**Kick-off: shelf-lifting warehouse mobile robot**

Our dealers equip order-picking halls where people still walk to the goods. They want a robot that drives under a standing rack, raises it and carries it to the picker. Plan for 1,500 a year.

The racks exist already. They are 1,300 mm square, with 1,250 mm clear between the legs both ways and an underside 300 to 305 mm above the floor. A full rack weighs 1,000 kg. Its centre of mass lies up to 1,200 mm high and within 100 mm of the middle.

The robot must:
- pass under a standing rack with 20 mm of air, and turn on the spot there with 20 mm to each leg
- pick up or set down a rack within 3 s, and carry it with its feet at least 20 mm off the floor
- work in 1.5 m aisles, where a rack cannot swing round, and turn a full rack by 90 degrees within 4 s at the station
- reach 1.8 m/s empty and 1.3 m/s loaded
- stop within 3 m of detecting a person when empty, and within 1.8 m when loaded
- cross 5 mm steps and 8 mm gaps in the concrete, with 20 mm of ground clearance
- work eight hours on a charge from a 48 V supply, then recharge unattended within 90 minutes
- weigh no more than 225 kg, for the dealers' lift tables
- let one technician reach fuses, electronics and battery in the aisle, without lifting gear.

The halls are dry and heated. The robots work inside a fence with interlocked gates, and ISO 3691-4 applies.

We cut, bend, weld, machine and assemble in house. Regular suppliers cover castings, forgings, extrusions, plastics, rubber, gears, heat treatment, coating, circuit boards and drive components.

The designer's answer:

**What 300 mm of height and 1,250 mm between legs allow**

With 20 mm of air the lowered robot may be 280 mm high. I take 275 mm and a 60 mm stroke, so the platform reaches 335 mm and lifts the highest rack's feet by 30 mm.

A rectangle of 1,090 x 830 mm would sweep 1,370 mm as it turns and hit the legs. Bowed ends and round corners bring the same length and width down to 1,191 mm, which leaves 29 mm on each side.

The lift carries the rack, the platform and its frame: about 1,060 kg, or 10.4 kN. The worst cases are a rack 100 mm off centre, a protective stop with its mass 1,200 mm up, and a 5 mm step.

**Keeping the drive wheels on the floor**

Two driven wheels on the cross axis let the robot turn on the spot. Castors carry the rest.

If all six wheels sat rigidly on the chassis, a dip could leave the drive wheels hanging. Sprung drive wheels fail at the other extreme. Stopping 1,180 kg at 0.7 m/s² takes 826 N, so at a friction of 0.6 the springs must press with 1.38 kN, and a 5 mm step from rest would ask for 2.0/0.6 = 3.3 kN. The empty robot weighs 1.8 to 2.0 kN, so for the stop alone the springs would take some 70% of its weight off the castors.

I use two rockers instead, each with a drive wheel behind its pivot and a castor ahead. The pivots take 470/660 = 71% of a centred load and the wheels 175/365 = 48% of that. The tyres therefore bear 34% of any centred load, and the harder stop, empty at 1.0 m/s², needs a friction of 1.0/(9.81 x 0.34) = 0.30. Each rocker swings 3 degrees either way, about 10 mm at the wheel, between polyurethane buffers.

Each wheel has a 750 W servo of 2.39 N m and a 15:1 planetary reducer: 2.39 x 15 x 0.95 = 34 N m rated, 100 N m peak. At 3,000 rpm the 200 mm wheel runs at 2.09 m/s. The two wheels push with 2.0 kN at peak, which is what a loaded 5 mm step takes from rest.

The rocker is sand-cast in ductile iron, because ring, pivot boss and castor pad sit at three heights, the pad square to the other two, and 3,000 a year repay a pattern. Motor and reducer slide in from outside through its 110 mm bore.

**Raising a tonne from a flat bay**

Four screw jacks could do it. They would have to be tied together round a bay into which the wheel motors reach to 110 mm from the centreline, and ball screws would leave the rack hanging on a brake.

I choose a toggle of four lower and four upper links, 100 mm between centres. A crank pushes their knees forward and the links rise from 43 to 79 degrees. Crank and rod nearly line up at both ends of the stroke, so holding takes almost no torque and an overrun cannot drive the platform against its end stops.

The price is force at the bottom. With the full load there, the rod carries 2 x 10.4 x 1.08 / (0.970 + 1.08 x 0.243) = 18.2 kN, and I allow for 18.5 kN. Two 12 mm dowels pass it from gearbox to chassis at 18,500/226 = 82 MPa.

At mid-stroke the platform rises 31 mm per radian, so the crank needs 10.4 kN x 31 mm, or about 323 N m. The same 750 W servo on a 250:1 reducer gives 2.39 x 250 x 0.85 = 508 N m. At 12 rpm the crank's 174 degrees take 2.4 s.

Two rollers in upright rails stop the platform drifting forward. Two torque tubes tie left links to right, so a load to one side cannot rack the mechanism. Pivots run in dry PTFE-lined bushes and need no grease.

**Turning the rack without turning the robot**

A fixed platform would swing the rack with the robot. Its diagonal is 1.84 m and the aisle 1.5 m, so the platform needs its own turntable.

A full rack has an inertia of about 1,000 x (1.3² + 1.3²)/12 + 10 = 292 kg m². Turning it 90 degrees in 3.5 s takes 0.51 rad/s², or 150 N m. A 400 W servo through 25:1 and a 24-to-144-tooth pair gives 1.27 x 150 x 0.92 = 175 N m. A four-point slewing ring carries weight and tilt in 28 mm of height. No cable goes to the platform, so it turns without end.

**A platform that is stiff but not heavy**

The deck is 15 mm aluminium, pocketed 9 mm deep between 16 radial ribs outside the ring. With half the rack on each end it sees about 65 MPa (79 MPa with the rack 100 mm off centre), and I estimate 6 mm of sag. A steel plate of equal stiffness would weigh twice as much, about 20 kg more, and use up the mass limit.

**Chassis and skins at 1,500 a year**

The chassis is welded from laser-cut S355: a 4 mm base plate, two 5 mm webs, and 6 mm ribs and outriggers. This needs no large tools, and the tabs that carry the covers are bent from the webs. Welding distorts, so seats for lift, rockers and gearbox are milled and tapped afterwards.

The two covers are vacuum-formed ABS, which asks for draft and generous radii. Injection tools for shells this size would not pay. The narrow end panels have crisp recesses and are moulded.

**Seeing people, power and cables**

A safety laser scanner looks forward from a niche in the front cover, and pressure-sensitive edges run round both ends. A safety relay chooses the scanner's field by measured speed.

With the rack's mass 100 mm ahead, the chassis nods onto the rocker buffers at about 1.0 m/s², so a loaded stop as hard as the empty one would have no margin. With the lift up the relay is therefore to hold the robot to 1.3 m/s, and the drivers are to stop it at 0.7 m/s², in 1.3²/1.4 + 0.2 x 1.3 = 1.5 m. The model still has 1.5 m/s and 1.0 m/s².

A 48 V, 40 Ah battery gives 1.92 kWh, or 240 W on average over eight hours. A floating rear socket charges it at 50 A. Servos, reducers, castors, slewing ring, battery, drivers and safety devices are bought complete.

Leads from the lifting frame form one bundle whose loop opens from R75 to R105 over the stroke. Wheel-motor leads bow beside the rockers. Rubber strips line the cable windows in the steel.

**Building it and opening it again**

The chassis is welded, machined and coated, then takes the servo drivers, the lift gearmotor and the linkage, which is lowered in as a unit. Rockers, drives, lifting frame and turntable follow, then the remaining electronics, battery, front cover and deck. The rear cover goes on last, sliding in under the deck. Two of its four screws are reached through holes in the deck, so it comes off first for service.

**Check against the brief**

- Air under the rack: met, 25 mm.
- Turning between the legs: met, 29 mm a side.
- Pick-up time: met by calculation, 2.4 s at full motor speed, with 0.6 s left for ramps and brake.
- Rack feet off the floor: 30 mm less an estimated 6 mm of deck sag = 24 mm with the rack centred. Off centre the deck sags 6 x 79/65 = 7.3 mm, which leaves 2.7 mm above the required 20 for lift tilt and tyre squash; both are to be worked out and tested.
- Aisles and 90-degree turn: met by calculation, 3.5 s.
- Speed: met, 2.09 m/s empty and 1.3 m/s loaded.
- Stopping: met by calculation with 0.2 s of reaction, 2.6 m empty at 1.0 m/s² and 1.5 m loaded at 0.7 m/s²; to be tested with the rack's mass 100 mm ahead.
- Steps and gaps: 8 mm gaps are met, as the smallest wheels sink 40 - √(40² - 4²) = 0.2 mm. Steps are missed from rest with the rack off centre, and to be tested rolling. A 5 mm step from rest takes all of the drives' peak, and about 2.0 x 570/470 = 2.4 kN with the rack's mass 100 mm ahead. With it 100 mm behind, the smaller rear castors need 4.8 x 19.4/35 = 2.7 kN. So the robot must take steps rolling, at a speed still to be found. Stopped against one with a rack up, it may not back off for a run, so larger castors must be worked out, and stronger drives if these are not enough. Stronger drives alone would slip: with the mass 100 mm behind, the tyres grip with only about 0.6 x 3.2 = 1.9 kN.
- Ground clearance: met, 24 mm under one screw end and 25 mm elsewhere.
- Eight hours: to be tested.
- Recharge: 40 Ah at 50 A is 48 minutes; the final taper is to be tested.
- Mass: nominally 180 kg, but the assemblies add up to about 204 kg. That is 21 kg under the limit, but not shown until the stronger lift reducer is chosen and the robot weighed.
- Service: met for the power board's fuses, the boards and the servo drivers, from behind. Missed for the battery and the fuse inside it, which need the deck and front cover off. Cover and battery must come out forward instead; how they pass the scanner, and how the battery passes between skirt and lowered deck, has to be worked out.
- ISO 3691-4: to be assessed.

These weak spots remain:
- The lift reducer is rated for 20 kN radial against 18.5 kN, which acts 29 mm in front of its flange. It must give way to one rated with margin for that force at that distance, which may be heavier; the electronics tray lies only 8 mm above this one, so the fit has to be checked.
- The webs may reach 270 MPa at their window corners. That is below the steel's yield of 355 MPa, but fatigue has to be worked out for the number of lifts, which the buyer must give; if it governs, the webs need larger corner radii or more thickness. They also need a load test.
- Within 0.31 m of the bumper the scanner's plane is above 200 mm, so only the safety edge and the fence protect a person lying there. After switch-on or a broken scanner field, the safety relay is to hold the first 0.31 m to 0.05 m/s, which costs 6 s. With a rack up, whose legs run 105 mm ahead of the edge, the robot is instead to wait until someone has seen that floor clear and pressed the reset button. Reaching for the button breaks the field too, so the press counts once the field has cleared. While the robot stands or turns on the spot, its field is to end 0.2 m ahead, short of the rack's legs, and may miss a person who lies down beyond. The model's scanner has four fields, all in use and the shortest 0.4 m, so this field and a check of the floor before moving off have to be worked out.
- Backward travel has no scanner and is held to 0.05 m/s. With a rack up, whose legs lead the edge there too, the relay is to bar it.

The model that follows has neither the stronger lift reducer nor the way out forward for front cover and battery. It also lacks the loaded speed and stop, standstill field, slow start, reset wait and reversing bar described above. It must not be released until all these, the steps and the webs are worked out and made, and the tests and the assessment above are passed.

design.py (build123d, millimetres) builds the pieces and their assembly, and ends with product, the parts list, where each made piece names the folder of its shop programs. Its other words: bodies: what moves as one, the first standing still; joins: how the copies of a body hold; joints: a tree, each at 0 in the pose drawn; stops: copies that meet at the end of a range; loops: pins that close a linkage; couples: gears, screws, belts and cables; rolls: how it runs on the floor; cables: drawn only; order: each copy with the way it comes from, and how far; show: about six seconds of the product at work; along: threaded on before the wire is fixed; carries: the load of its use; yearly: how many are made in a year; spec: the ratings, loads, sizes and flows of such a product; drives: what moves each axis; tools: tool points with their payload; unit: two parts of one bought reducer or screw. Part 1 of 4:

FILE: design.py
"""Shelf-lifting warehouse robot, 1,000 kg: differential drive on rockers, toggle lift, turntable.

x forward, y left, z up; the origin lies on the floor between the drive wheels.
"""
import re
from functools import cache
from math import acos, asin, atan2, cos, degrees, hypot, pi, radians, sin, sqrt, tan

from build123d import *


# ---- Outside ----
BODY_X, BODY_Y = 538, 408  # half length and half width over the orange band
BOW_R, CORNER_R, CORNER_FLAT = 870, 70, 5
BOW_X = BODY_X - BOW_R
BOW_ANGLE = degrees(asin((BODY_Y - CORNER_R) / hypot(BOW_R - CORNER_R, CORNER_FLAT)) - atan2(CORNER_FLAT, BOW_R - CORNER_R))
CORNER_X = BOW_X + (BOW_R - CORNER_R) * cos(radians(BOW_ANGLE)) - CORNER_FLAT * sin(radians(BOW_ANGLE))
CORNER_Y = BODY_Y - CORNER_R
WALL = 3
FLOOR_GAP = 25
EDGE_BREAK = 0.5  # on cut edges that a hand meets
BUMPER_H, BUMPER_OUT, BUMPER_FROM, LEAD_HOLE = 30, 7, 250, 8
SKIRT_INSET, SKIRT_T, SKIRT_TOP = 3.5, 3, 68
BAND_Z, STRIPE_TOP, BAND_LOW_TOP, BAND_TOP, BAND_STEP_X = 70, 95, 176, 190, 235
ARCH_R, ARCH_Z = 119, 105
PANEL_Y, PANEL_LIP_Z = 348, 82
COVER_Z, SHOULDER_Z, HOOD_Z, SEAM = 172, 210, 253, 1.5
HOOD_X, HOOD_Y, HOOD_BOW_R, HOOD_CORNER_R, HOOD_DRAFT = 468, 362, 800, 60, 12
NICHE_X, NICHE_W, SCANNER_OPENING, NOSE_SCREW = 432, 116, 75, (24, 52)  # the nose screws are placed from the scanner's axis
NICHE_FLOOR, NICHE_SLOPE = ((445, 40, 12), (478, 43, 25), (505, 72, 25), (580, 83)), 45  # half of the sunk floor round the scanner
OPENING_R, PINION_OPENING_R, OPENING_REAR, UPSTAND = 265, 64, 228, 2.5
COVER_SCREW_X, TAIL_SCREW_X, COVER_SCREW_Y, DIMPLE_DEPTH = (95, 305), 452, 280, 5
BUTTON_Z, BUTTON_Y, BUTTON_HOLE = 156, (102, 182), 19.2
RELEASE_AT = (-72, 142)
STOP_Y, STOP_Z, STOP_HOLE = 294, 142, 22.3  # IEC 60947-5-1 mounting hole
EYE_Y, EYE_Z, EYE_HOLE = 254, 153, 18.2
RECESS, RECESS_Y, RECESS_Z, CREASE_Z = 1.5, 320, (102, 168), 126
LENS_Y, LENS_Z, LENS_W, LENS_H, LENS_POSTS, LIGHT_BOARD_X = 333, 136, 11, 64, 48, 456
GUIDE_H, GUIDE_FROM, GUIDE_SIDE, GUIDE_TAPER, GUIDE_INSET = 10, 16, 14, 20, 0.3  # light guide; it runs from GUIDE_FROM degrees along the bow onto the side
LAMP_SLOT, LAMP_CUTTER, LAMP_CUT_DEPTH, LAMP_INSET, LAMP_T = 5, 25, 8, 6.5, 2
CHARGE_Z, CHARGE_W, CHARGE_H = 150, 110, 36
WHEEL_R, WHEEL_W, WHEEL_Y = 100, 50, 380
DECK_X, DECK_Y, DECK_Z, DECK_T, PAD_T, DECK_HOLE, DECK_CHAMFER = 475, 380, 258, 15, 2, 150, 1
DECK_HUB_R, DECK_RIBS, DECK_RIB_W, DECK_RIM, DECK_POCKET, DECK_POCKET_R, DECK_REGISTER, PAD_FROM = 320, 16, 30, 14, 9, 12, 2, 120
ACCESS_HOLE, PAD_HOLE = 16, 20

# ---- Chassis ----
PLATE, BASE_T, BASE_Z = 5, 4, 30
SEAT_T, GEARBOX_SEAT_T, SEAT_STOCK = 8, 10, 2  # all seats are milled by SEAT_STOCK in one holding, after welding
SEAT_Z, GEARBOX_Z = BASE_Z + SEAT_T, BASE_Z + GEARBOX_SEAT_T
WEB_Y, WEB_X, WEB_TOP, FINGER_BEND_R = 232, 486, 185, 10
FINGER_W, FINGER_TOP, TAIL_TOP, FINGER_END = 30, HOOD_Z - DIMPLE_DEPTH - WALL, SHOULDER_Z - WALL, COVER_SCREW_Y + 12
SEAT_L, RIB_T, RIB_H, RIB_LOW = 96, 6, 50, 38
HOUSING_R, HOUSING_T, HOUSING_W = 112, 2, 54  # 17 over the tyre, 7 at the end of its travel
BEAM_BACK, BEAM_FRONT, BEAM_T, BEAM_BEND_R, GUSSET_Y = -492, -374, 6, 14, 35
CASTOR_TRAIL, CASTOR_TREAD, CASTOR_PLATE, CASTOR_HOLES = 20, 28, 76, 56
FRONT_CASTOR_H, FRONT_CASTOR_R, FRONT_CASTOR_OPENING, CASTOR_ARCH = 130, 50, 156, (64, 70)
CASTOR_H, CASTOR_R, CASTOR_OPENING = 110, 40, 138  # the rear ones
BEAM_TOP = CASTOR_H + BEAM_T
POST_W, POST_Z, PANEL_BACK = 24, 95, WALL + 2.1  # a post with a buffer backs the rear panel under its stop button
REAR_CASTOR, FRONT_CASTOR_X = (-450, 110), 385  # loaded: 225 kg on each in front, 170 on each behind, 340 on one alone

# ---- Drive ----
# The chassis stands on the rocker pins and the rear castors. The pins lie midway between wheel and castor, so the tyres bear 34% of any centred load.
# A stop at 1.0 m/s2 needs a friction of 0.3. With the rated load 1,200 high the chassis bears 1.8 m/s2 before it nods onto the buffers, or 1.0 with the load 100 ahead.
# Floor: steps to 5 mm, which take 2.0 kN loaded (the tyres grip with 2.4 kN at a friction of 0.6), and gaps to 8 mm. The load's centre lies within 100 of the deck's.
ROCKER_X, ROCKER_Y, ROCKER_SWING = 190, 310, 3
BLOCK_H, BLOCK_R, BLOCK_L, BLOCK_T, BLOCK_FOOT, BLOCK_HOLES = 24, 22, 84, 19, 10, 64
BLOCK_PLAY, BLOCK_DOWEL, BLOCK_DOWEL_DEPTH, DOWEL_SLOT, DOWEL_LEAD_IN, SHAFT_FLAT = 0.06, 6, 8, 9, 0.8, (9, 12)
PIVOT_Z = SEAT_Z + BLOCK_H
RING_D, RING_HALF, BOSS_D, BOSS_HALF, CASTOR_PAD_T = 146, 12, 42, 35, 11
BUFFER_X, BUFFER_D, BUFFER_H, BUFFER_GAP = (-80, 80), 25, 15, 2  # at the ends of the swing they are squeezed by 2.2
REDUCER_PILOT, REDUCER_CIRCLE, REDUCER_NOSE, REDUCER_BACK, WHEEL_RATIO = 110, 128, 64, 44, 15
HUB_D, HUB_BORE, HUB_CIRCLE, HUB_WEB, RIM_T = 185, 32, 66, 8, 6
HUB_Y = ROCKER_Y + RING_HALF + REDUCER_NOSE
RIM_Z = WHEEL_Y - WHEEL_W / 2 - HUB_Y
SERVO_750 = dict(square=80, pilot=70, circle=90, shaft=19, reach=35, key=6, screw=6, stack=105, brake=35)  # 80 mm servo flange
SERVO_400 = dict(square=60, pilot=50, circle=70, shaft=14, reach=30, key=5, screw=5, stack=82, brake=30)  # 60 mm servo flange
SERVO_FLANGE, ENCODER_L = 10, 28

# ---- Lift ----
STROKE, LINK, LINK_RISE, LINK_T = 60, 100, 68, 15
LINK_RUN = sqrt(LINK ** 2 - LINK_RISE ** 2)
LIFT_X = (-115, 145)
KNEE_Z, HANGER_Z = PIVOT_Z + LINK_RISE, PIVOT_Z + 2 * LINK_RISE
PIVOT_D, KNEE_D, BAR_SEAT_D, ROD_SEAT_D, RUN_PLAY, PRESS, BEARING_PRESS = 20, 25, 35, 40, 0.04, 0.06, 0.04
BUSH_WALL, BUSH_FLANGE, BUSH_BEND, BUSH_CHAMFER, END_PLAY = 1.5, 1.5, 1.5, 1.7, 0.2  # ISO 3547 wrapped bushes
LINK_PITCH = END_PLAY + BUSH_FLANGE + LINK_T
UPPER_Y = 148
LOWER_Y = UPPER_Y + LINK_PITCH
OUTER_Y = LOWER_Y + LINK_PITCH
TUBE_D, TUBE_WALL, TUBE_AT, TUBE_FLANGE_T, TUBE_SCREWS, TUBE_EAR = 38, 3, 48, 11, 62, 22
GROOVE_W, GROOVE_D, SHAFT_END = 1.3, {20: 19, 25: 23.9}, 4.6  # DIN 471 grooves
PIN_HALF = BOSS_HALF + BUSH_FLANGE + END_PLAY + BLOCK_T
BAR_Y, BAR_T = 50, 12
CRANK_X, CRANK_Z, THROW, ROD, ROD_T, LIFT_RATIO = -286, 108, 30, 130, 20, 250
CRANK_D, CRANK_T, CRANK_PILOT, CRANK_CIRCLE, CRANK_COLLAR = 100, 16, 50, 80, 3  # reducer flange after ISO 9409-1-80: eleven M8 and a dowel, 30 degrees apart
FLANGE_HOLES = range(-150, 151, 30)
CRANK_SCREWS = [angle for angle in FLANGE_HOLES if abs(angle) > 30]
CRANK_Y = ROD_T / 2 + CRANK_COLLAR + CRANK_T
KNEE_REACH = hypot(LIFT_X[0] - LINK_RUN - CRANK_X, KNEE_Z - CRANK_Z)
CRANK_ANGLE = degrees(asin((KNEE_Z - CRANK_Z) / KNEE_REACH) - acos((THROW ** 2 + KNEE_REACH ** 2 - ROD ** 2) / (2 * THROW * KNEE_REACH)))
LIFT_BOX_L, LIFT_FOOT_L, LIFT_FOOT_T, LIFT_FOOT_Y, LIFT_FOOT_HOLES = 160, 172, 15, 93, (152, 38)
FOOT_DOWEL, FOOT_DOWEL_X = 12, 72  # they take the rod's 18.5 kN in shear
ROLLER_X, ROLLER_Z, ROLLER_D, ROLLER_STUD, ROLLER_WASHER, END_CAP_T = -88, 153, 32, 12, 2.5, 3
RAIL_W, RAIL_T, RAIL_Z, RAIL_HOLES, RAIL_SCREW_Z, RAIL_PLAY, CAP_T = 72, 15, 103, 52, (118, 170), 0.1, 8
RAIL_DOWEL, RAIL_DOWEL_Z = 8, sum(RAIL_SCREW_Z) / 2
OVERTRAVEL = 3  # the hard stops lie beyond the crank's dead centres, so that it cannot toggle against them
RAIL_TOP = ROLLER_Z + STROKE + OVERTRAVEL + ROLLER_D / 2 + RAIL_PLAY
FRAME_Z, FRAME_T, CHEEK_Y, CHEEK_X = HANGER_Z + BLOCK_H, 10, 204, 140
FRAME_TOP = FRAME_Z + FRAME_T
FRAME_STOCK, RING_SEAT_D, HANGER_SEAT_W, TURN_SEAT_D = 1, 385, 50, 84  # the seats are milled by FRAME_STOCK after welding

# ---- Turntable ----
MODULE, RING_TEETH, PINION_TEETH, BACKLASH, TURN_RATIO = 3, 144, 24, 0.1, 25
PINION_X = MODULE * (RING_TEETH + PINION_TEETH) / 2
RACE_D, SLEW_BORE, SLEW_H, INNER_CIRCLE, OUTER_CIRCLE = 372, 320, 23, 344, 400
RING_TOP, RING_TIP_R = DECK_Z + DECK_REGISTER, MODULE * (RING_TEETH + 2) / 2
PINION_Z, PINION_T, PINION_BORE, PINION_KEY, PINION_RECESS, PINION_HUB = 226, 28, 20, 6, 5, (38, 11)
GUARD = dict(r=42, thickness=2, leg=32, width=PINION_Z + PINION_T - FRAME_TOP - FRAME_STOCK)
TURN_D, TURN_CIRCLE, TURN_PILOT, TURN_PILOT_H, TURN_DROP, TURN_SIDE = 80, 70, 60, 3, 86, 70

# ---- Electrics ----
SHEET, BRACKET_T = 2, 3
WEB_WINDOW, WEB_WINDOW_AT, WEB_PORT, WEB_PORTS = (92, 92, 10), (CRANK_X, CRANK_Z), (76, 62, 10), ((-180, 125), (280, 130))
TAIL_PORT, TAIL_PORT_AT = (56, 40, 10), (-400, 144)
RIB_PORT, RIB_PORT_AT, STRIP_WALL, STRIP_LIP = (50, 16, 7), (-100, 20), 1.5, 4
TROUGH_L, TROUGH_W, TROUGH_T, TROUGH_Z, TROUGH_SCREW_Z = 320, 46, 1.5, 183, 222
BATTERY_X, BATTERY, BATTERY_PEGS = 371, (144, 424, 158), ((-50, -170), (-50, 170), (50, 170), (20, -170))
CLAMP_Y, CLAMP_W, CLAMP_PITCH, CLAMP_SCREW = 120, 110, 40, 16
CLAMP_PAD, CLAMP_GAP = 5, 3.5  # the foam is squeezed by 30%
TRAY_X, TRAY_L, TRAY_W, TRAY_TOP, TRAY_FLANGE = -325, 190, 452, 183, 14  # it lies on four lugs, 6 clear of each web
LUG, LUG_PITCH, LUG_SCREW = (20, 24), 152, 15
BOARD_T, BOARD_R, BOARD_HOLE, STANDOFF = 1.6, 2, 3.2, 10
BOARD_Z = TRAY_TOP - SHEET + STANDOFF
POWER_Y, POWER_BOARD, IO_Y, IO_BOARD, BOARD_EDGE = 140, (170, 140), 0, (120, 130), 5
RELAY_Y, RADIO_Y, BOX_EARS = -100, -170, 126
DRIVER_X, DRIVER_Y, DRIVER_EARS = (-175, -380), 317, 118
CONVERTER_AT, CONTROLLER_AT, CONTROLLER_EARS = (-257, -317), (-288, -120), (120, 158)
CONTACTOR_AT, CONTACTOR_EARS, CHOPPER_AT = (-450, 198), 54, (-275, 317)
CHARGE_X, CHARGE_EARS = -466, 84
SPEAKER_AT, SPEAKER_HOLES, JUNCTION_AT, JUNCTION_EARS = (482, 120), 46, (200, 314), 134
# The scanner looks down by SCANNER_TILT. Its plane, 216 high at the axis, lies under 200 (a lying person, ISO 3691-4) from 0.31 m ahead of the bumper,
# between 180 and 150 from 0.75 to 1.45 m, and at 80 where the longest field ends.
SCANNER_X, SCANNER_Z, SCANNER_TILT, SCANNER_BACK, SCANNER_SCREWS, SCANNER_FOOT = 485, 144, 2.5, 446, (16, 40), (21, 96)
SCANNER_H, SPACER_L = 95, 55
CAMERA_HOLES, CAMERA_OPENING, CAMERA_Z, CAMERA_FEET, CAMERA_TRAY_SCREWS = 52, 58, 70, 108, 288
WELL_Z, WELL_R, WELL_BEND, WELL_NUT_HOLE = 158, (50, 70), 4, 24  # the rack camera's lens lies 100 below the rack
ZERO_Y, ZERO_SCREW_Y, ZERO_SCREWS, SWITCH_HOLE = 110, 144, 24, 12.5
CLIP_W, CLIP_WALL, CLIP_TAB, CLIP_REACH = 12, 1.5, 2, 7  # rubber-lined P-clips; the screw stands CLIP_REACH from the bore
LEAD_D, PAIR_D, LEAD_Y, LEAD_CLIP_X = 5, 8, -86, (-45, 45, 118)  # the rack camera's lead, alone and with the zero switch's
BUNDLE_D, BUNDLE_CLIPS, BUNDLE_DROP, LOOP_RUN = 13, ((190, -25), (213, 56)), 25, 50  # all four leads of the top frame
SWITCH_LEAD = 5.5  # degrees past each end of the links' swing: the knee shaft trips a lift switch in the last 3 mm of stroke
CLINCH_HOLE, STANDOFF_HOLE = {3: 4.2, 4: 5.4, 5: 6.4}, 4.2
CLEAR = {3: 3.4, 4: 4.5, 5: 5.5, 6: 6.6, 8: 9, 10: 11}
PITCH = {3: 0.5, 4: 0.7, 5: 0.8, 6: 1, 8: 1.25, 10: 1.5}

UP, DOWN = (Align.CENTER, Align.CENTER, Align.MIN), (Align.CENTER, Align.CENTER, Align.MAX)
AHEAD = (Align.MIN, Align.CENTER, Align.CENTER)
FAR = 2000


# ================================================================ Patterns and outlines
def polar(r, angle, x=0, y=0):
    return (x + r * cos(radians(angle)), y + r * sin(radians(angle)))


def bolt_circle(d, count, start=0, x=0):
    return [polar(d / 2, start + 360 * k / count, x) for k in range(count)]


def grid(dx, dy, x=0, y=0):
    """The corners of a rectangle about (x, y); two points if one side is 0."""
    return [(x + u, y + v) for u in sorted({-dx / 2, dx / 2}) for v in sorted({-dy / 2, dy / 2})]


def both_sides(points):
    return [(x, side * y) for side in (1, -1) for x, y in points]


def on_bow(y, z, inset=0):
    """The plane on the front bow at y and z: its normal points outward, its y upward."""
    angle = degrees(asin(y / BOW_R))
    return Plane((*polar(BOW_R - inset, angle, BOW_X), z), x_dir=(*polar(1, angle + 90), 0), z_dir=(*polar(1, angle), 0))


def on_corner(side, z, inset=0):
    """The same in the middle of the front left (1) or right (-1) corner."""
    angle = side * (BOW_ANGLE + 90) / 2
    return Plane((*polar(CORNER_R - inset, angle, CORNER_X, side * CORNER_Y), z), x_dir=(*polar(1, angle + 90), 0), z_dir=(*polar(1, angle), 0))


BUMPER_Z = FLOOR_GAP + BUMPER_H / 2
BUMPER_SEATS = [on_bow(y, BUMPER_Z, SKIRT_INSET + SKIRT_T) for y in (-310, -110, 110, 310)] + [
    Plane((BUMPER_FROM + 60, side * (BODY_Y - SKIRT_INSET - SKIRT_T), BUMPER_Z), z_dir=(0, side, 0)) for side in (1, -1)]
BUMPER_LEAD, LEAD_GROMMET = on_bow(0, BUMPER_Z, SKIRT_INSET), SKIRT_T + 1
LAMP_SEATS = [on_corner(side, BAND_TOP + GUIDE_H / 2, LAMP_INSET) for side in (1, -1)]
FRONT_HOLES = [(-STOP_Y, STOP_Z, STOP_HOLE), *[(s * EYE_Y, EYE_Z, EYE_HOLE) for s in (-1, 1)], *[(s * y, BUTTON_Z, BUTTON_HOLE) for s in (-1, 1) for y in BUTTON_Y],
               (*RELEASE_AT, BUTTON_HOLE)]
REAR_HOLES = [(-STOP_Y, STOP_Z, STOP_HOLE), (-BUTTON_Y[0], BUTTON_Z, BUTTON_HOLE)]
FRONT_SCREWS, REAR_SCREWS, TAIL_SCREWS = [both_sides([(x, COVER_SCREW_Y) for x in row]) for row in (COVER_SCREW_X, COVER_SCREW_X[:1], [TAIL_SCREW_X])]
NOSE_SCREWS, JUNCTION_SCREWS = both_sides([NOSE_SCREW]), grid(JUNCTION_EARS, 0, *JUNCTION_AT)
SCANNER = Pos(SCANNER_X, 0, SCANNER_Z) * Rot(0, SCANNER_TILT, 0)
SCANNER_HEAD_X = SCANNER_X + SCANNER_H * sin(radians(SCANNER_TILT))
NOSE_SEATS = [SCANNER * Pos(x, y, SPACER_L + WALL) for x, y in NOSE_SCREWS]
NOSE_HOLES = [(seat.position.X, seat.position.Y) for seat in NOSE_SEATS]
DECK_SCREWS = bolt_circle(OUTER_CIRCLE, 16)
DECK_ACCESS = grid(2 * COVER_SCREW_X[0], 2 * COVER_SCREW_Y) + grid(2 * COVER_SCREW_Y, 2 * COVER_SCREW_X[0])  # over the rear shell's inner screws at each quarter turn
RIB_OFFSET = (SEAT_L + RIB_T) / 2
OUTRIGGER_X = (ROCKER_X - RIB_OFFSET, ROCKER_X + RIB_OFFSET)
RIB_X = (LIFT_X[0] - RIB_OFFSET, LIFT_X[1] + RIB_OFFSET, OUTRIGGER_X[1])
CASTORS = both_sides([(FRONT_CASTOR_X, ROCKER_Y)]) + both_sides([REAR_CASTOR])
LOWER_BLOCKS = [(x, side * (OUTER_Y + END_PLAY + BLOCK_T / 2)) for x in LIFT_X for side in (1, -1)]
HANGER_BLOCKS = [(x, side * (UPPER_Y - BLOCK_T / 2)) for x in LIFT_X for side in (1, -1)]
ROCKER_BLOCKS = both_sides(grid(0, 2 * PIN_HALF - BLOCK_T, ROCKER_X, ROCKER_Y))
BLOCK_SCREWS = [p for at in LOWER_BLOCKS + ROCKER_BLOCKS for p in grid(BLOCK_HOLES, 0, *at)]
HANGER_SCREWS = [p for at in HANGER_BLOCKS for p in grid(BLOCK_HOLES, 0, *at)]
LIFT_FOOT_SCREWS = [p for row in (-1, 0, 1) for p in grid(LIFT_FOOT_HOLES[0], 0, 0, row * LIFT_FOOT_HOLES[1])]
LIFT_FOOT_DOWELS = [(s * FOOT_DOWEL_X, s * LIFT_FOOT_HOLES[1] / 2) for s in (1, -1)]
GEARBOX_SCREWS, GEARBOX_DOWELS = [[(CRANK_X + x, LIFT_FOOT_Y + y) for x, y in points] for points in (LIFT_FOOT_SCREWS, LIFT_FOOT_DOWELS)]
BUFFERS = both_sides([(ROCKER_X + x, ROCKER_Y) for x in BUFFER_X])
DRIVERS = both_sides([(x, DRIVER_Y) for x in DRIVER_X])
CLAMP_SCREWS = [(BATTERY_X + s * (BATTERY[0] / 2 + CLAMP_SCREW), -s * CLAMP_Y + k * CLAMP_PITCH) for s in (1, -1) for k in (-1, 0, 1)]
UNIT_SCREWS = [p for at in DRIVERS + [CONVERTER_AT, CHOPPER_AT] for p in grid(0, DRIVER_EARS, *at)] + grid(SPEAKER_HOLES, SPEAKER_HOLES, *SPEAKER_AT) + grid(*CONTROLLER_EARS, *CONTROLLER_AT)
BRACKET_SCREWS = grid(CAMERA_FEET, 0) + grid(0, SCANNER_FOOT[1], SCANNER_BACK + SCANNER_FOOT[0])
BEAM_SCREWS = [p for at in both_sides([CONTACTOR_AT]) for p in grid(CONTACTOR_EARS, 0, *at)] + grid(0, CHARGE_EARS, CHARGE_X)
TROUGH_SCREWS = grid(2 * COVER_SCREW_X[0], 0, 0, TROUGH_SCREW_Z)
RAIL_SCREWS = [p for z in RAIL_SCREW_Z for p in grid(RAIL_HOLES, 0, ROLLER_X, z)]
RAIL_DOWELS = grid(RAIL_HOLES, 0, ROLLER_X, RAIL_DOWEL_Z)
LIFT_SWITCHES = [polar(LINK, 180 - degrees(asin(rise / LINK)) + lead, LIFT_X[1], PIVOT_Z) for rise, lead in ((LINK_RISE, SWITCH_LEAD), (LINK_RISE + STROKE / 2, -SWITCH_LEAD))]
POWER_HOLES, IO_HOLES = [grid(length - 2 * BOARD_EDGE, width - 2 * BOARD_EDGE) for length, width in (POWER_BOARD, IO_BOARD)]
POWER_HOLES += [(-8, 38), (-18, -65)]  # behind the outlets, and beside the small sockets
BOARD_SCREWS = [(x, y + middle) for holes, middle in ((POWER_HOLES, POWER_Y), (IO_HOLES, IO_Y)) for x, y in holes]
TRAY_SCREWS = grid(LUG_PITCH, 2 * (WEB_Y - LUG_SCREW))
BOX_SCREWS = grid(BOX_EARS, 0, 0, RELAY_Y) + grid(BOX_EARS, 0, 0, RADIO_Y)
LEAD_SCREWS = [(x, LEAD_Y + d / 2 + CLIP_REACH) for x, d in zip(LEAD_CLIP_X, (LEAD_D, PAIR_D, PAIR_D))]
BUNDLE_SCREWS = [(x - BUNDLE_D / 2 - CLIP_REACH, y) for x, y in BUNDLE_CLIPS]
LOOP_SCREW = (BUNDLE_CLIPS[1][0] + BUNDLE_D / 2 + CLIP_REACH, BUNDLE_CLIPS[1][1])


@cache
def plan(inset, half_l=BODY_X, half_w=BODY_Y, bow=BOW_R, corner=CORNER_R):
    """The outline from above, set in by inset: straight sides, round corners and bowed ends."""
    angle = degrees(asin((half_w - corner) / hypot(bow - corner, CORNER_FLAT)) - atan2(CORNER_FLAT, bow - corner))
    a = polar(bow - inset, angle, half_l - bow)
    b = polar(CORNER_FLAT, angle + 90, *a)
    c = (b[0] - (corner - inset) * cos(radians(angle)), half_w - inset)
    with BuildSketch() as outline:
        with BuildLine():
            bend = [Line(a, b), RadiusArc(b, c, inset - corner)]
            mirror([edge for curve in bend for edge in curve.edges()], Plane.XZ)
            ThreePointArc((a[0], -a[1]), (half_l - inset, 0), a)
            mirror(about=Plane.YZ)
            for side in (1, -1):
                Line((c[0], side * c[1]), (-c[0], side * c[1]))
        make_face()
    return outline.sketch


def rim(inset, thickness, start):
    """The front part of a wall that follows the outline, from x = start on."""
    with BuildSketch() as strip:
        add(plan(inset))
        add(plan(inset + thickness), mode=Mode.SUBTRACT)
        split(bisect_by=Plane.YZ.offset(start))
    return strip.sketch


def rounded(points):
    """A face through corners (x, y) or (x, y, radius)."""
    area = sum(a[0] * b[1] - b[0] * a[1] for a, b in zip(points, points[1:] + points[:1]))
    with BuildSketch() as shape:
        Polygon(*[p[:2] for p in (points if area > 0 else points[::-1])], align=None)
        for x, y, *radius in points:
            if radius:
                fillet(shape.vertices().sort_by_distance((x, y, 0))[0], radius[0])
    return shape.sketch


def folded(points, thickness, radius=None):
    """The section of a bent sheet whose middle runs through the points; the inside radius is one thickness unless given."""
    with BuildSketch() as section:
        with BuildLine():
            FilletPolyline(*points, radius=(radius or thickness) + thickness / 2)
        trace(line_width=thickness)
    return section.sketch


def dog_bone(length, r0, r1, waist):
    """Two eyes on the x axis, blended into a bar."""
    with BuildSketch() as shape:
        Circle(r0)
        with Locations((length, 0)):
            Circle(r1)
        Rectangle(length, waist, align=(Align.MIN, Align.CENTER))
        fillet([v for v in shape.vertices() if abs(abs(v.Y) - waist / 2) < 0.01], 20)
    return shape.sketch


def spur_gear(teeth):
    """Involute teeth, 20 degrees, with a tooth on +x."""
    pitch = MODULE * teeth / 2
    base, root, tip = pitch * cos(radians(20)), pitch - 1.25 * MODULE, pitch + MODULE
    involute = lambda r: tan(acos(base / r)) - acos(base / r)
    half = lambda r: degrees((pi * MODULE / 2 - BACKLASH) / (2 * pitch) + involute(pitch) - involute(max(r, base)))
    foot, step = max(base, root), 360 / teeth
    radii = [foot + (tip - foot) * k / 4 for k in range(5)]
    with BuildLine() as tooth:
        for side in (1, -1):
            Spline(*[polar(r, side * half(r)) for r in radii])
            if root < foot:
                Line(polar(root, side * half(foot)), polar(foot, side * half(foot)))
        CenterArc((0, 0), tip, -half(tip), 2 * half(tip))
        CenterArc((0, 0), root, half(foot), step - 2 * half(foot))
    face = Face(Wire([edge.rotate(Axis.Z, k * step) for k in range(teeth) for edge in tooth.edges()]))
    return face if face.normal_at().Z > 0 else -face


def at_height(z, points):
    return [(x, y, z) for x, y in points]


def round_edges(part, diameter, z=None):
    """The circular edges of that diameter, at height z if given."""
    return [e for e in part.edges().filter_by(GeomType.CIRCLE) if abs(2 * e.radius - diameter) < 0.005 and (z is None or abs(e.arc_center.Z - z) < 0.005)]


def level_edges(part, z):
    return [e for e in part.edges() if all(abs((e @ u).Z - z) < 0.001 for u in (0, 0.4, 1))]


# ================================================================ Covers
def niche_dish(inset):
    """What the sunk floor takes out of the shoulder; it lies square to the scanner, and drains forward."""
    floor = Plane(SCANNER).offset(SPACER_L + WALL - inset)
    with BuildPart() as dish:
        with BuildSketch(floor):
            with Locations((-floor.origin.X, 0)):
                add(rounded([*NICHE_FLOOR, *[(x, -y, *radius) for x, y, *radius in NICHE_FLOOR[::-1]]]))
            if inset:
                offset(amount=inset * tan(radians(NICHE_SLOPE / 2)), kind=Kind.INTERSECTION)
        extrude(amount=12)
        draft(dish.faces() - dish.faces().filter_by(floor), floor, -NICHE_SLOPE)
        fillet(dish.faces().sort_by(Axis.Z)[0].edges(), 3 + inset)
        split(bisect_by=Plane.XY.offset(SHOULDER_Z - inset + 0.1), keep=Keep.BOTTOM)
    return dish.part


@cache
def cover_body(inset, bottom, niche):
    """The solid under a cover's outside (inset 0) or inside (inset WALL): shoulder, hood, wheel arches and screw dimples."""
    shoulder, top = SHOULDER_Z - inset, HOOD_Z - inset
    hood_inset = inset / cos(radians(HOOD_DRAFT)) - inset * tan(radians(HOOD_DRAFT))
    with BuildSketch() as hood:
        add(plan(hood_inset, HOOD_X, HOOD_Y, HOOD_BOW_R, HOOD_CORNER_R))
        if niche:
            with Locations((NICHE_X - hood_inset, 0)):
                RectangleRounded(200, NICHE_W + 2 * hood_inset, 10 + hood_inset, align=(Align.MIN, Align.CENTER), mode=Mode.SUBTRACT)
            fillet(hood.vertices().group_by(Axis.X)[-1], 21 - hood_inset)
    with BuildPart() as crown:
        with BuildSketch(Plane.XY.offset(shoulder)):
            add(hood.sketch)
        extrude(amount=top - shoulder)
        draft(crown.faces() - crown.faces().filter_by(Plane.XY), Plane.XY.offset(shoulder), HOOD_DRAFT)
    with BuildPart() as body:
        with BuildSketch(Plane.XY.offset(bottom)):
            add(plan(WALL + inset))
        extrude(amount=shoulder - bottom)
        draft(body.faces() - body.faces().filter_by(Plane.XY), Plane.XY.offset(COVER_Z), 1)
        fillet(level_edges(body, shoulder), 9 - inset)
        add(crown.part)
        fillet([e for e in level_edges(body, shoulder) if crown.part.distance_to(e @ 0.5) < 0.01], 3 + inset)
        fillet(level_edges(body, top), 10 - inset)
        if niche:
            add(niche_dish(inset), mode=Mode.SUBTRACT)
            fillet(body.edges(Select.NEW), 5 - inset)
        with Locations((0, 0, ARCH_Z)):
            Cylinder(ARCH_R - 0.3 - inset, 2 * BODY_Y + 40, rotation=(90, 0, 0))
        split(bisect_by=Plane.XY.offset(bottom))
        split(bisect_by=Plane.YZ.offset(-40))
        with Locations(*at_height(top, FRONT_SCREWS if niche else REAR_SCREWS)):
            seat = 8 + inset * tan(radians(22.5))
            Cone(seat, seat + DIMPLE_DEPTH, DIMPLE_DEPTH, align=DOWN, mode=Mode.SUBTRACT)
    return body.part


def cover_openings(front):
    """What is routed out of a cover: the lift's opening, with room for the pinion and the scanner in front; behind, it ends short of the boards."""
    with BuildSketch() as openings:
        Circle(OPENING_R)
        if front:
            with Locations((PINION_X, 0)):
                Circle(PINION_OPENING_R)
        else:
            split(bisect_by=Plane.YZ.offset(OPENING_REAR), keep=Keep.BOTTOM)
        fillet([v for v in openings.vertices() if abs(v.Y) > 1], 20)
        if front:
            with Locations((SCANNER_HEAD_X, 0)):
                Circle(SCANNER_OPENING / 2)
    return openings.sketch


def lamp_arcs(side):
    """The middle of the disc cutter that opens the slot behind a light guide: round the corner, then along the bow."""
    out = LAMP_CUTTER / 2 - LAMP_CUT_DEPTH
    with BuildLine():
        return [CenterArc((CORNER_X, side * CORNER_Y), CORNER_R + out, side * 90, side * (BOW_ANGLE - 90)),
                CenterArc((BOW_X, 0), BOW_R + out, side * BOW_ANGLE, side * (GUIDE_FROM + 1.5 - BOW_ANGLE))]


def cover(front):
    with BuildPart() as shell:
        add(cover_body(0, COVER_Z, front))
        add(cover_body(WALL, COVER_Z - 20, front), mode=Mode.SUBTRACT)
        with Locations((SEAM / 2, 0, 0)):
            Box(FAR, 2 * BODY_Y, FAR, align=AHEAD, mode=Mode.INTERSECT)
        extrude(cover_openings(front), HOOD_Z + 1, mode=Mode.SUBTRACT)
        with Locations(*at_height(HOOD_Z, FRONT_SCREWS if front else REAR_SCREWS), *at_height(SHOULDER_Z, NOSE_HOLES if front else TAIL_SCREWS)):
            Hole(CLEAR[6] / 2, 15)
        with BuildSketch(Plane.XY.offset(BAND_TOP + GUIDE_H / 2)):
            for arc in lamp_arcs(1) + lamp_arcs(-1):
                SlotArc(arc, LAMP_CUTTER)
        extrude(amount=LAMP_SLOT / 2, both=True, mode=Mode.SUBTRACT)
        if front:
            with Locations(*at_height(HOOD_Z, JUNCTION_SCREWS)):
                Hole(CLEAR[4] / 2, 5)
    return shell.part


def make_front_cover():
    return cover(True)


def make_rear_cover():
    return cover(False)


def band_side():
    """The band seen from the side: the wheel arch, and the step in its upper edge."""
    with BuildSketch() as side:
        add(rounded([(0, BAND_Z), (BODY_X + 1, BAND_Z), (BODY_X + 1, BAND_TOP), (BAND_STEP_X + 5, BAND_TOP, 4), (BAND_STEP_X - 9, BAND_LOW_TOP, 4), (0, BAND_LOW_TOP)]))
        SlotCenterToCenter(2 * ARCH_Z, 2 * ARCH_R, rotation=90, mode=Mode.SUBTRACT)
        fillet([v for v in side.vertices() if v.X < ARCH_R + 1 and abs(v.Y - ARCH_Z) > 1], 2)
    return side.sketch


def make_band():
    with BuildPart() as band:
        with BuildSketch(Plane.XY.offset(BAND_Z)):
            add(rim(0, WALL, 0))
        extrude(amount=BAND_TOP - BAND_Z)
        with BuildSketch(Plane.XZ):
            add(band_side())
        extrude(amount=FAR, both=True, mode=Mode.INTERSECT)
        # Window for the end panel
        edge = degrees(asin(PANEL_Y / BOW_R))
        with BuildSketch(Plane.XY.offset(STRIPE_TOP)):
            Polygon((BOW_X, 0), polar(FAR, -edge, BOW_X), polar(FAR, edge, BOW_X), align=None)
        extrude(amount=BAND_TOP, mode=Mode.SUBTRACT)
    return band.part


def bow_layer(outline, outer, inner, start=CORNER_X - 50, taper=0):
    """What an outline in (y, z), drawn at x = start, takes out of the bow between two insets."""
    with BuildPart() as layer:
        with BuildSketch(Plane.YZ.offset(start)):
            add(outline)
        extrude(amount=BODY_X + 25 - start, taper=taper)
        with Locations((BOW_X, 0, 0)):
            Cylinder(BOW_R - outer, FAR, rotation=(0, 0, 180), mode=Mode.INTERSECT)
            Cylinder(BOW_R - inner, FAR, rotation=(0, 0, 180), mode=Mode.SUBTRACT)
    return layer.part


def symmetric(half):
    """An outline from its right half."""
    return rounded(half + [(-p[0], *p[1:]) for p in half[::-1]])


def panel_recess(grow):
    """The sunk field of an end panel: a sensor window at each end, joined under the row of controls."""
    low, high = RECESS_Z[0] - grow, RECESS_Z[1] + grow
    return symmetric([(RECESS_Y + grow, low, 6), (RECESS_Y + grow, high, 6), (228 - grow, high, 6), (200 - grow, CREASE_Z + grow, 6)])


def lens_outline(grow, y=LENS_Y):
    with BuildSketch() as slot:
        with Locations((y, LENS_Z)):
            RectangleRounded(LENS_W + 2 * grow, LENS_H + 2 * grow, 3 + grow)
    return slot.sketch


def panel_moulding(front):
    edge, low = PANEL_Y - 1.5, STRIPE_TOP + 0.4
    with BuildSketch() as lip:
        add(symmetric([(PANEL_Y + 10, PANEL_LIP_Z, 4), (PANEL_Y + 10, COVER_Z - 2, 2), (edge - 3, COVER_Z - 2, 2), (edge - 3, low + 3, 2)]))
    with BuildPart() as panel:
        add(bow_layer(symmetric([(edge, low), (edge, BAND_TOP - 0.3), (98, BAND_TOP - 0.3, 4), (88, BAND_TOP + GUIDE_H, 4)]), 0, WALL))
        add(bow_layer(lip.sketch, WALL, WALL + 2))  # bonded behind the band
        add(bow_layer(panel_recess(2.5), WALL, WALL + RECESS))
        add(bow_layer(panel_recess(0), -1, RECESS), mode=Mode.SUBTRACT)
        with BuildSketch(Plane.YZ):
            if front:
                add([lens_outline(0.15, side * LENS_Y) for side in (1, -1)])
            else:
                with Locations((0, CHARGE_Z)):
                    RectangleRounded(CHARGE_W, CHARGE_H, 6)
        extrude(amount=FAR, mode=Mode.SUBTRACT)
    return panel.part


def end_panel(front, holes):
    with BuildPart() as panel:
        add(panel_moulding(front))
        for y, z, d in holes:
            with Locations(on_bow(y, z)):
                Hole(d / 2, 10)
    return panel.part


def make_front_panel():
    return end_panel(True, FRONT_HOLES)


def make_rear_panel():
    return end_panel(False, REAR_HOLES)


def make_lens():
    with BuildPart() as posts:  # they carry the light board
        with BuildSketch(Plane.YZ.offset(LIGHT_BOARD_X)):
            with Locations(*grid(0, LENS_POSTS, LENS_Y, LENS_Z)):
                Circle(2.5)
        extrude(amount=20, taper=-1)
        add(bow_layer(lens_outline(2), -20, WALL), mode=Mode.SUBTRACT)
    with BuildPart() as lens:
        add(bow_layer(lens_outline(0), 0, WALL, LIGHT_BOARD_X + 8, 1))
        add(bow_layer(lens_outline(2), WALL, WALL + 1.2, LIGHT_BOARD_X, -1))
        add(posts.part)
        with BuildSketch(Plane.YZ.offset(LIGHT_BOARD_X)):
            with Locations(*grid(0, LENS_POSTS, LENS_Y, LENS_Z)):
                Circle(0.9)
        extrude(amount=8, taper=0.6, mode=Mode.SUBTRACT)
    return lens.part


GUIDE_TIP = on_bow(BOW_R * sin(radians(GUIDE_FROM)), 0)


def make_lamp():
    """A flexible LED strip, stuck inside the cover over the slot behind a light guide."""
    with BuildPart() as lamp:
        extrude(rim(LAMP_INSET, LAMP_T, CORNER_X - GUIDE_SIDE), GUIDE_H / 2, both=True)
        split(bisect_by=Plane(GUIDE_TIP.origin, z_dir=GUIDE_TIP.x_dir))
        with Locations(on_corner(1, 0, LAMP_INSET + 1)):
            Cylinder(4, 9, align=DOWN)
    return lamp.part


def make_rim_strip():
    """An edge trim round the rear cover's opening: its upstand turns spills away from the electrics."""
    opening, under = cover_openings(False), HOOD_Z - WALL
    lips, clear = offset(opening, STRIP_LIP), offset(opening, -STRIP_WALL)
    with BuildPart() as strip:
        for outline, z, height in ((lips, under - STRIP_WALL, STRIP_WALL), (opening, under, WALL), (lips, HOOD_Z, UPSTAND)):
            with BuildSketch(Plane.XY.offset(z)):
                add(outline)
                add(clear, mode=Mode.SUBTRACT)
            extrude(amount=height)
        split(bisect_by=Plane.YZ.offset(SEAM / 2))
    return strip.part


def make_light_guide():
    """An opal diffuser, lit from behind along its length."""
    with BuildPart() as guide:
        extrude(rim(GUIDE_INSET, WALL, CORNER_X - GUIDE_SIDE), GUIDE_H / 2, both=True)
        split(bisect_by=Plane(GUIDE_TIP.origin, z_dir=GUIDE_TIP.x_dir))
        with BuildSketch(GUIDE_TIP):
            for side in (1, -1):
                add(rounded([(0, side), (GUIDE_TAPER, side * (GUIDE_H / 2 + 1)), (0, side * (GUIDE_H / 2 + 1))]))
        extrude(amount=10, both=True, mode=Mode.SUBTRACT)
    return guide.part


def make_bumper():
    """Safety edge: two rubber ribs on a tapped carrier rail; its lead leaves through a moulded grommet."""
    with BuildPart() as rib:
        extrude(plan(-BUMPER_OUT), BUMPER_H / 2 - 0.5)
        fillet(rib.edges().filter_by(Plane.XY), 5)
    with BuildPart() as edge:
        with BuildSketch(Plane.XY.offset(FLOOR_GAP)):
            add(plan(-1))
        extrude(amount=BUMPER_H)
        with Locations((0, 0, FLOOR_GAP), (0, 0, BUMPER_Z + 0.5)):
            add(rib.part)
        extrude(plan(SKIRT_INSET), SKIRT_TOP, mode=Mode.SUBTRACT)
        split(bisect_by=Plane.YZ.offset(BUMPER_FROM))
        with Locations(*BUMPER_SEATS):
            Cylinder(2, SKIRT_T + 5.6, align=UP, mode=Mode.SUBTRACT)
        with Locations(BUMPER_LEAD):
            Cylinder(LEAD_HOLE / 2 - 0.3, LEAD_GROMMET, align=DOWN)
    return edge.part


def make_skirt():
    with BuildPart() as skirt:
        with BuildSketch(Plane.XY.offset(FLOOR_GAP)):
            add(rim(SKIRT_INSET, SKIRT_T, HOUSING_R + HOUSING_T))
        extrude(amount=SKIRT_TOP - FLOOR_GAP)
        fillet(skirt.edges().filter_by(Plane.XY) - skirt.edges().group_by(Axis.X)[0], EDGE_BREAK)
        with Locations(*BUMPER_SEATS):
            Hole(CLEAR[4] / 2, 10)
        with Locations(BUMPER_LEAD):
            Hole(LEAD_HOLE / 2, 10)
    return skirt.part


def arch(r, thickness, leg, width):
    """A strip rolled half round the z axis, with straight legs toward -y."""
    with BuildPart() as strip:
        with BuildSketch():
            with Locations((0, -leg)):
                SlotCenterToCenter(2 * leg, 2 * (r + thickness), rotation=90)
                SlotCenterToCenter(2 * leg, 2 * r, rotation=90, mode=Mode.SUBTRACT)
            split(bisect_by=Plane.ZX.offset(-leg))
        extrude(amount=width)
    return strip.part


HOUSING = dict(r=HOUSING_R, thickness=HOUSING_T, leg=ARCH_Z - BASE_Z, width=HOUSING_W)


def make_wheel_housing():
    return arch(**HOUSING)


def deck_outline(inset=0):
    return plan(inset, DECK_X, DECK_Y, HOOD_BOW_R, CORNER_R)


def deck_blank():
    with BuildSketch() as blank:
        add(deck_outline())
        Circle(DECK_HOLE / 2, mode=Mode.SUBTRACT)
        with Locations(*DECK_ACCESS):
            Circle(ACCESS_HOLE / 2, mode=Mode.SUBTRACT)
    return blank.sketch


def deck_pockets():
    """Between the radial ribs of the underside."""
    with BuildSketch() as pockets:
        add(deck_outline(DECK_RIM))
        Circle(DECK_HUB_R, mode=Mode.SUBTRACT)
        with PolarLocations(0, DECK_RIBS):
            Rectangle(FAR, DECK_RIB_W, align=(Align.MIN, Align.CENTER), mode=Mode.SUBTRACT)
    return [Face(face.outer_wire().offset_2d(-DECK_POCKET_R).offset_2d(DECK_POCKET_R)) for face in pockets.faces()]


def make_deck():
    with BuildPart() as deck:
        extrude(deck_blank(), DECK_T)
        chamfer([edge for face in deck.faces().filter_by(Plane.XY) for edge in face.outer_wire().edges()] + round_edges(deck, DECK_HOLE), DECK_CHAMFER)
        for pocket in deck_pockets():
            extrude(pocket, DECK_POCKET, dir=(0, 0, 1), mode=Mode.SUBTRACT)
        mouths = [wire for face in deck.faces().filter_by(Plane.XY) for wire in face.inner_wires() if wire.distance_to((0, 0, 0)) > DECK_HOLE]
        chamfer([edge for wire in mouths for edge in wire.edges()], EDGE_BREAK)  # pockets and access holes
        with BuildSketch():  # the gear ring's seat and pilot
            Circle(RING_TIP_R + 1)
            Circle(RACE_D / 2 - 0.1, mode=Mode.SUBTRACT)
        extrude(amount=DECK_REGISTER, mode=Mode.SUBTRACT)
        with Locations(*at_height(DECK_T, DECK_SCREWS)):
            CounterSinkHole(CLEAR[8] / 2, 9, counter_sink_angle=90)
        with Locations((0, -ZERO_Y, DECK_T)):  # M6 for the zero switch's target
            Hole(3)
    return deck.part


def make_grip_pad():
    """One quarter of the deck's rubber facing."""
    with BuildPart() as pad:
        with BuildSketch() as quarter:
            add(deck_outline(15))
            with Locations((PAD_FROM, 12)):
                Rectangle(FAR, FAR, align=Align.MIN, mode=Mode.INTERSECT)
            Circle(OUTER_CIRCLE / 2 + 20, mode=Mode.SUBTRACT)
            fillet(quarter.vertices().group_by(Axis.X)[0] + quarter.vertices().group_by(Axis.Y)[0], 12)
            with Locations(DECK_ACCESS[-1]):
                Circle(PAD_HOLE / 2, mode=Mode.SUBTRACT)
        extrude(amount=PAD_T)
    return pad.part


# ================================================================ Panel fittings: the panel's face is z = 0
def panel_fitting(thread, depth, bezel, height):
    with BuildPart() as fitting:
        Cylinder(thread / 2, depth, align=DOWN)
        Cylinder(bezel / 2, height, align=UP)
        chamfer(round_edges(fitting, bezel, height), 0.8)
        with Locations((0, 0, -depth)):
            Box(10, 8, 4, align=DOWN)  # keyed socket
    return fitting.part


def make_push_button():
    with BuildPart() as button:
        add(panel_fitting(19, 20, 22, 2))
        Cylinder(8, 3.5, align=UP)
        fillet(round_edges(button, 16, 3.5), 1)
    return button.part


def make_key_switch():
    """The key comes out in both positions, so nothing stands within 3 of the bumper's front."""
    with BuildPart() as switch:
        add(panel_fitting(19, 20, 22, 3))
        Cylinder(6, 4, align=UP)
        Box(2, 7, 12, mode=Mode.SUBTRACT)
    return switch.part


def make_release_button():
    """Sunk in its bezel."""
    with BuildPart() as button:
        add(panel_fitting(19, 20, 22, 2))
        Cylinder(8, 6, mode=Mode.SUBTRACT)
    return button.part


def make_selector():
    with BuildPart() as selector:
        add(panel_fitting(19, 20, 22, 3))
        with BuildSketch(Plane.XY.offset(3)):
            SlotOverall(18, 5, rotation=120)
        extrude(amount=8, taper=4)
    return selector.part


def make_service_port():
    with BuildPart() as port:
        add(panel_fitting(19, 20, 24, 4))
        Box(11.9, 8.5, 20, mode=Mode.SUBTRACT)  # RJ45
    return port.part


def make_optical_sensor():
    with BuildPart() as sensor:
        add(panel_fitting(18, 20, 21, 2))
        Cylinder(7, 4, align=UP)
        fillet(round_edges(sensor, 14, 4), 1.8)
    return sensor.part


def make_stop_switch():
    with BuildPart() as switch:
        add(panel_fitting(22, 24, 44, 2))
        Cylinder(15, 9, align=UP)
    return switch.part


def make_stop_head():
    with BuildPart() as head:
        with BuildSketch(Plane.XZ):
            add(rounded([(0, 9), (11, 9), (11, 14), (16, 14, 1), (16, 24, 4), (0, 24)]))
        revolve()
    return head.part


# ================================================================ Welded chassis
def base_blank():
    with BuildSketch() as blank:
        add(plan(SKIRT_INSET + SKIRT_T))
        bay = symmetric([(56, ROCKER_Y - 24, 8), (56, BODY_Y - 62, 8), (92, BODY_Y - 62, 8), (92, BODY_Y + 10)])
        add([bay, bay.rotate(Axis.Z, 180)], mode=Mode.SUBTRACT)
        for points, d in ((CASTORS[:2], FRONT_CASTOR_OPENING), (CASTORS[2:], CASTOR_OPENING)):
            with Locations(*points):
                Circle(d / 2, mode=Mode.SUBTRACT)
        Circle(35, mode=Mode.SUBTRACT)  # the lower camera's view
        with Locations(SPEAKER_AT, *[polar(15, 45 * k, *SPEAKER_AT) for k in range(8)]):
            Circle(3, mode=Mode.SUBTRACT)
        with Locations(*[(BATTERY_X + x, y) for x, y in BATTERY_PEGS]):
            Circle(8.25, mode=Mode.SUBTRACT)
        with Locations(*grid(0, 150, BATTERY_X)):  # the battery's case closes them
            RectangleRounded(110, 130, 15, mode=Mode.SUBTRACT)
        with Locations(CONTROLLER_AT):  # the controller's case closes it, and is cooled there
            RectangleRounded(96, 120, 15, mode=Mode.SUBTRACT)
        with Locations(*GEARBOX_DOWELS):  # for a drift
            Circle(4, mode=Mode.SUBTRACT)
        with Locations(*BLOCK_SCREWS, *GEARBOX_SCREWS):  # the tap runs out under the seats
            Circle(6, mode=Mode.SUBTRACT)
    return blank.sketch


BASE_TAPS = {4: UNIT_SCREWS, 5: CLAMP_SCREWS + BRACKET_SCREWS + [LOOP_SCREW], 6: BUFFERS}

def tapped_plate(blank, thickness, taps):
    with BuildPart() as plate:
        extrude(blank, thickness)
        for d, points in taps.items():
            with Locations(*at_height(thickness, points)):
                Hole(d / 2)
    return plate.part


def make_base_plate():
    with BuildPart() as plate:
        extrude(base_blank(), BASE_T)
        chamfer(level_edges(plate, 0) + level_edges(plate, BASE_T), EDGE_BREAK)
        for d, points in BASE_TAPS.items():
            with Locations(*points):
                Hole(d / 2)
    return plate.part


FINGERS = (-COVER_SCREW_X[0], *COVER_SCREW_X)
FINGER_SCREWS = [(x, COVER_SCREW_Y - WEB_Y, FINGER_TOP) for x in FINGERS] + [(-TAIL_SCREW_X, COVER_SCREW_Y - WEB_Y, TAIL_TOP)]


def finger_fold(top):
    return [(PLATE / 2, 0), (PLATE / 2, top - PLATE / 2), (FINGER_END - WEB_Y, top - PLATE / 2)]


def web_side(finger_top, tail_top):
    """A web in (x, z): three fingers carry the hoods, and a lower one the rear shell's tail; windows pass the motors and the cables."""
    back, front = [-TAIL_SCREW_X + s * FINGER_W / 2 for s in (-1, 1)]
    top = [(-WEB_X, CASTOR_H + 20, 6), (back, WEB_TOP - 25, 20), (back, tail_top), (front, tail_top), (front, WEB_TOP, 6)]
    for x in FINGERS:
        top += [(x - FINGER_W / 2, WEB_TOP, 6), (x - FINGER_W / 2, finger_top), (x + FINGER_W / 2, finger_top), (x + FINGER_W / 2, WEB_TOP, 6)]
    with BuildSketch() as side:
        add(rounded([(-WEB_X, BASE_Z), *top, (WEB_X, SKIRT_TOP, 6), (WEB_X, BASE_Z)]))
        with Locations((0, WHEEL_R - 3)):
            RectangleRounded(96, 118, 12, mode=Mode.SUBTRACT)
        for size, points in ((WEB_WINDOW, [WEB_WINDOW_AT]), (WEB_PORT, WEB_PORTS), (TAIL_PORT, [TAIL_PORT_AT])):
            with Locations(*points):
                RectangleRounded(*size, mode=Mode.SUBTRACT)
        with Locations((FRONT_CASTOR_X, BASE_Z)):  # the front castor swivels past here
            SlotOverall(2 * CASTOR_ARCH[1], CASTOR_ARCH[0], rotation=90, mode=Mode.SUBTRACT)
    return side.sketch


@cache
def make_left_web():
    """Its inner face is y = 0."""
    with BuildPart() as web:
        for top, way in ((FINGER_TOP, 1), (TAIL_TOP, -1)):
            with BuildSketch(Plane.YZ.offset(TRAY_X)):
                add(folded(finger_fold(top), PLATE, FINGER_BEND_R))
            extrude(amount=FAR, dir=(way, 0, 0))
        with BuildSketch(Plane.XZ):
            add(web_side(FINGER_TOP + 1, TAIL_TOP + 1))
        extrude(amount=100, both=True, mode=Mode.INTERSECT)
        with Locations(*FINGER_SCREWS):
            Hole(2.5, 10)
        with BuildSketch(Plane.XZ):
            with Locations(*TROUGH_SCREWS):
                Circle(2)
            with Locations(*RAIL_SCREWS):
                Circle(CLEAR[8] / 2)
            with Locations(*RAIL_DOWELS):
                Circle(RAIL_DOWEL / 2)
            with Locations(*LIFT_SWITCHES):  # M12 x 1
                Circle(6)
        extrude(amount=-PLATE, mode=Mode.SUBTRACT)
    return web.part


def make_right_web():
    with BuildPart() as web:
        add(make_left_web())
        mirror(about=Plane.XZ, mode=Mode.REPLACE)
    return web.part


def lug_blank():
    return symmetric([(LUG[0] / 2, 0), (LUG[0] / 2, LUG[1], 5)])


def make_tray_lug():
    """Its edge y = 0 lies on a web."""
    return tapped_plate(lug_blank(), PLATE, {5: [(0, LUG_SCREW)]})


def post_blank():
    return symmetric([(POST_W / 2, BASE_Z - POST_Z), (POST_W / 2, POST_W / 2, 8)])


def make_panel_post():
    return tapped_plate(post_blank(), RIB_T, {6: [(0, 0)]})


def make_cross_rib():
    with BuildPart() as rib:
        with BuildSketch():
            add(symmetric([(WEB_Y - 8, 0), (WEB_Y, 8), (WEB_Y, RIB_H)]))
            with Locations(RIB_PORT_AT):
                RectangleRounded(*RIB_PORT, mode=Mode.SUBTRACT)
        extrude(amount=RIB_T)
    return rib.part


def make_outrigger():
    """From the web to the skirt, along each end of a rocker's seat and under its arm."""
    start, end = WEB_Y + PLATE, BODY_Y - SKIRT_INSET - SKIRT_T
    with BuildPart() as outrigger:
        with BuildSketch():
            add(rounded([(start + 6, 0), (end - 6, 0), (end, 6), (end, RIB_LOW - 8), (ROCKER_Y + 20, RIB_LOW, 30), (ROCKER_Y - 20, RIB_LOW, 30), (start + 25, RIB_H, 30), (start, RIB_H), (start, 6)]))
        extrude(amount=RIB_T)
    return outrigger.part


def make_beam_gusset():
    """In (x, z): it props the castor beam beside a castor. Its upper corner is cut back to clear the beam's bend."""
    front, snipe = BEAM_FRONT - BEAM_T, BEAM_BEND_R + 1
    with BuildPart() as gusset:
        with BuildSketch():
            add(rounded([(-WEB_X, CASTOR_H), (-WEB_X, CASTOR_H - 15), (front - 45, BASE_Z), (front - 8, BASE_Z), (front, BASE_Z + 8), (front, CASTOR_H - snipe), (front - snipe, CASTOR_H)]))
        extrude(amount=PLATE)
    return gusset.part


REAR_CASTOR_SCREWS = both_sides(grid(CASTOR_HOLES, CASTOR_HOLES, *REAR_CASTOR))
BEAM_FOLD = [(BEAM_BACK, CASTOR_H + BEAM_T / 2), (BEAM_FRONT - BEAM_T / 2, CASTOR_H + BEAM_T / 2), (BEAM_FRONT - BEAM_T / 2, BASE_Z)]


def make_castor_beam():
    with BuildPart() as beam:
        with BuildSketch(Plane.XZ):
            add(folded(BEAM_FOLD, BEAM_T, BEAM_BEND_R))
        extrude(amount=WEB_Y, both=True)
        with Locations(*at_height(BEAM_TOP, REAR_CASTOR_SCREWS)):
            Hole(CLEAR[8] / 2)
        with Locations(*at_height(BEAM_TOP, BEAM_SCREWS)):
            Hole(2.5)
    return beam.part


LIFT_SEAT = dict(width=62, taps=grid(BLOCK_HOLES, 0, 0, WEB_Y - LOWER_BLOCKS[0][1]))
ROCKER_SEAT = dict(width=137, taps=grid(BLOCK_HOLES, 2 * PIN_HALF - BLOCK_T, 0, ROCKER_Y - WEB_Y - PLATE))
SEAT_LAND, SEAT_RELIEF, SEAT_LEAD_IN = 6, (BLOCK_L + 6, 22), 0.5
GEARBOX_SEAT_X, GEARBOX_SEAT_W = (BEAM_FRONT - CRANK_X, RIB_X[0] - RIB_T / 2 - CRANK_X), 112


def oblong(length, width, radius=5):
    with BuildSketch() as shape:
        RectangleRounded(length, width, radius)
    return shape.sketch


def seat_blank(width):
    return symmetric([(SEAT_L / 2, 0, 5), (SEAT_L / 2, width, 5)])


def seat_channel(width):
    """It ends in a relief, which lets the linkage slide sideways onto the crank pin."""
    with BuildSketch() as channel:
        with Locations((0, SEAT_LAND + SEAT_RELIEF[1] / 2)):
            SlotOverall(*SEAT_RELIEF)
            Rectangle(BLOCK_L, width, align=(Align.CENTER, Align.MIN))
    return channel.sketch


def block_seat(width, taps):
    """Its edge y = 0 lies on a web. The milled channel levels its blocks, and its shoulders set them in line."""
    with BuildPart() as seat:
        add(tapped_plate(seat_blank(width), SEAT_T + SEAT_STOCK, {8: taps}))
        with BuildSketch(Plane.XY.offset(SEAT_T)):
            add(seat_channel(width))
        extrude(amount=SEAT_STOCK, mode=Mode.SUBTRACT)
        shoulders = [e for e in level_edges(seat, SEAT_T + SEAT_STOCK) if abs(abs(e.center().X) - BLOCK_L / 2) < 0.001]
        chamfer(shoulders, SEAT_LEAD_IN)
    return seat.part


def make_lift_seat():
    return block_seat(**LIFT_SEAT)


def make_rocker_seat():
    return block_seat(**ROCKER_SEAT)


def gearbox_seat_blank():
    """It spans from the castor beam to the rear cross rib, which take the rod's tilting moment."""
    back, front = GEARBOX_SEAT_X
    with BuildSketch() as frame:
        with Locations(((back + front) / 2, 0)):
            RectangleRounded(front - back, GEARBOX_SEAT_W, 5)
        RectangleRounded(108, 76, 12, mode=Mode.SUBTRACT)
    return frame.sketch


def make_gearbox_seat():
    with BuildPart() as seat:
        add(tapped_plate(gearbox_seat_blank(), GEARBOX_SEAT_T, {10: LIFT_FOOT_SCREWS}))
        with Locations(*LIFT_FOOT_DOWELS):
            Hole(FOOT_DOWEL / 2)
    return seat.part


# ================================================================ Drive
AXLE = (-ROCKER_X, WHEEL_R - PIVOT_Z)  # on the rocker, from its pivot
CASTOR_SEAT = (FRONT_CASTOR_X - ROCKER_X, FRONT_CASTOR_H - PIVOT_Z)
REDUCER_SCREWS = bolt_circle(REDUCER_CIRCLE, 8, 22.5)
WHEEL_SCREWS, WHEEL_JACKS = bolt_circle(HUB_CIRCLE, 8, 22.5), bolt_circle(HUB_CIRCLE + 6, 2)
ARM_HALF, ARM_WEB, CAST_DRAFT, SPOT_FACE = 10, 10, 2, 16


def drafted(outline, half):
    """A prism to both sides of the parting plane z = 0, with casting draft."""
    with BuildPart() as prism:
        extrude(outline, half)
        draft(prism.faces() - prism.faces().filter_by(Plane.XY), Plane.XY, CAST_DRAFT)
        mirror(about=Plane.XY)
    return prism.part


def disc(d, at=(0, 0)):
    with BuildSketch() as shape:
        with Locations(at):
            Circle(d / 2)
    return shape.sketch
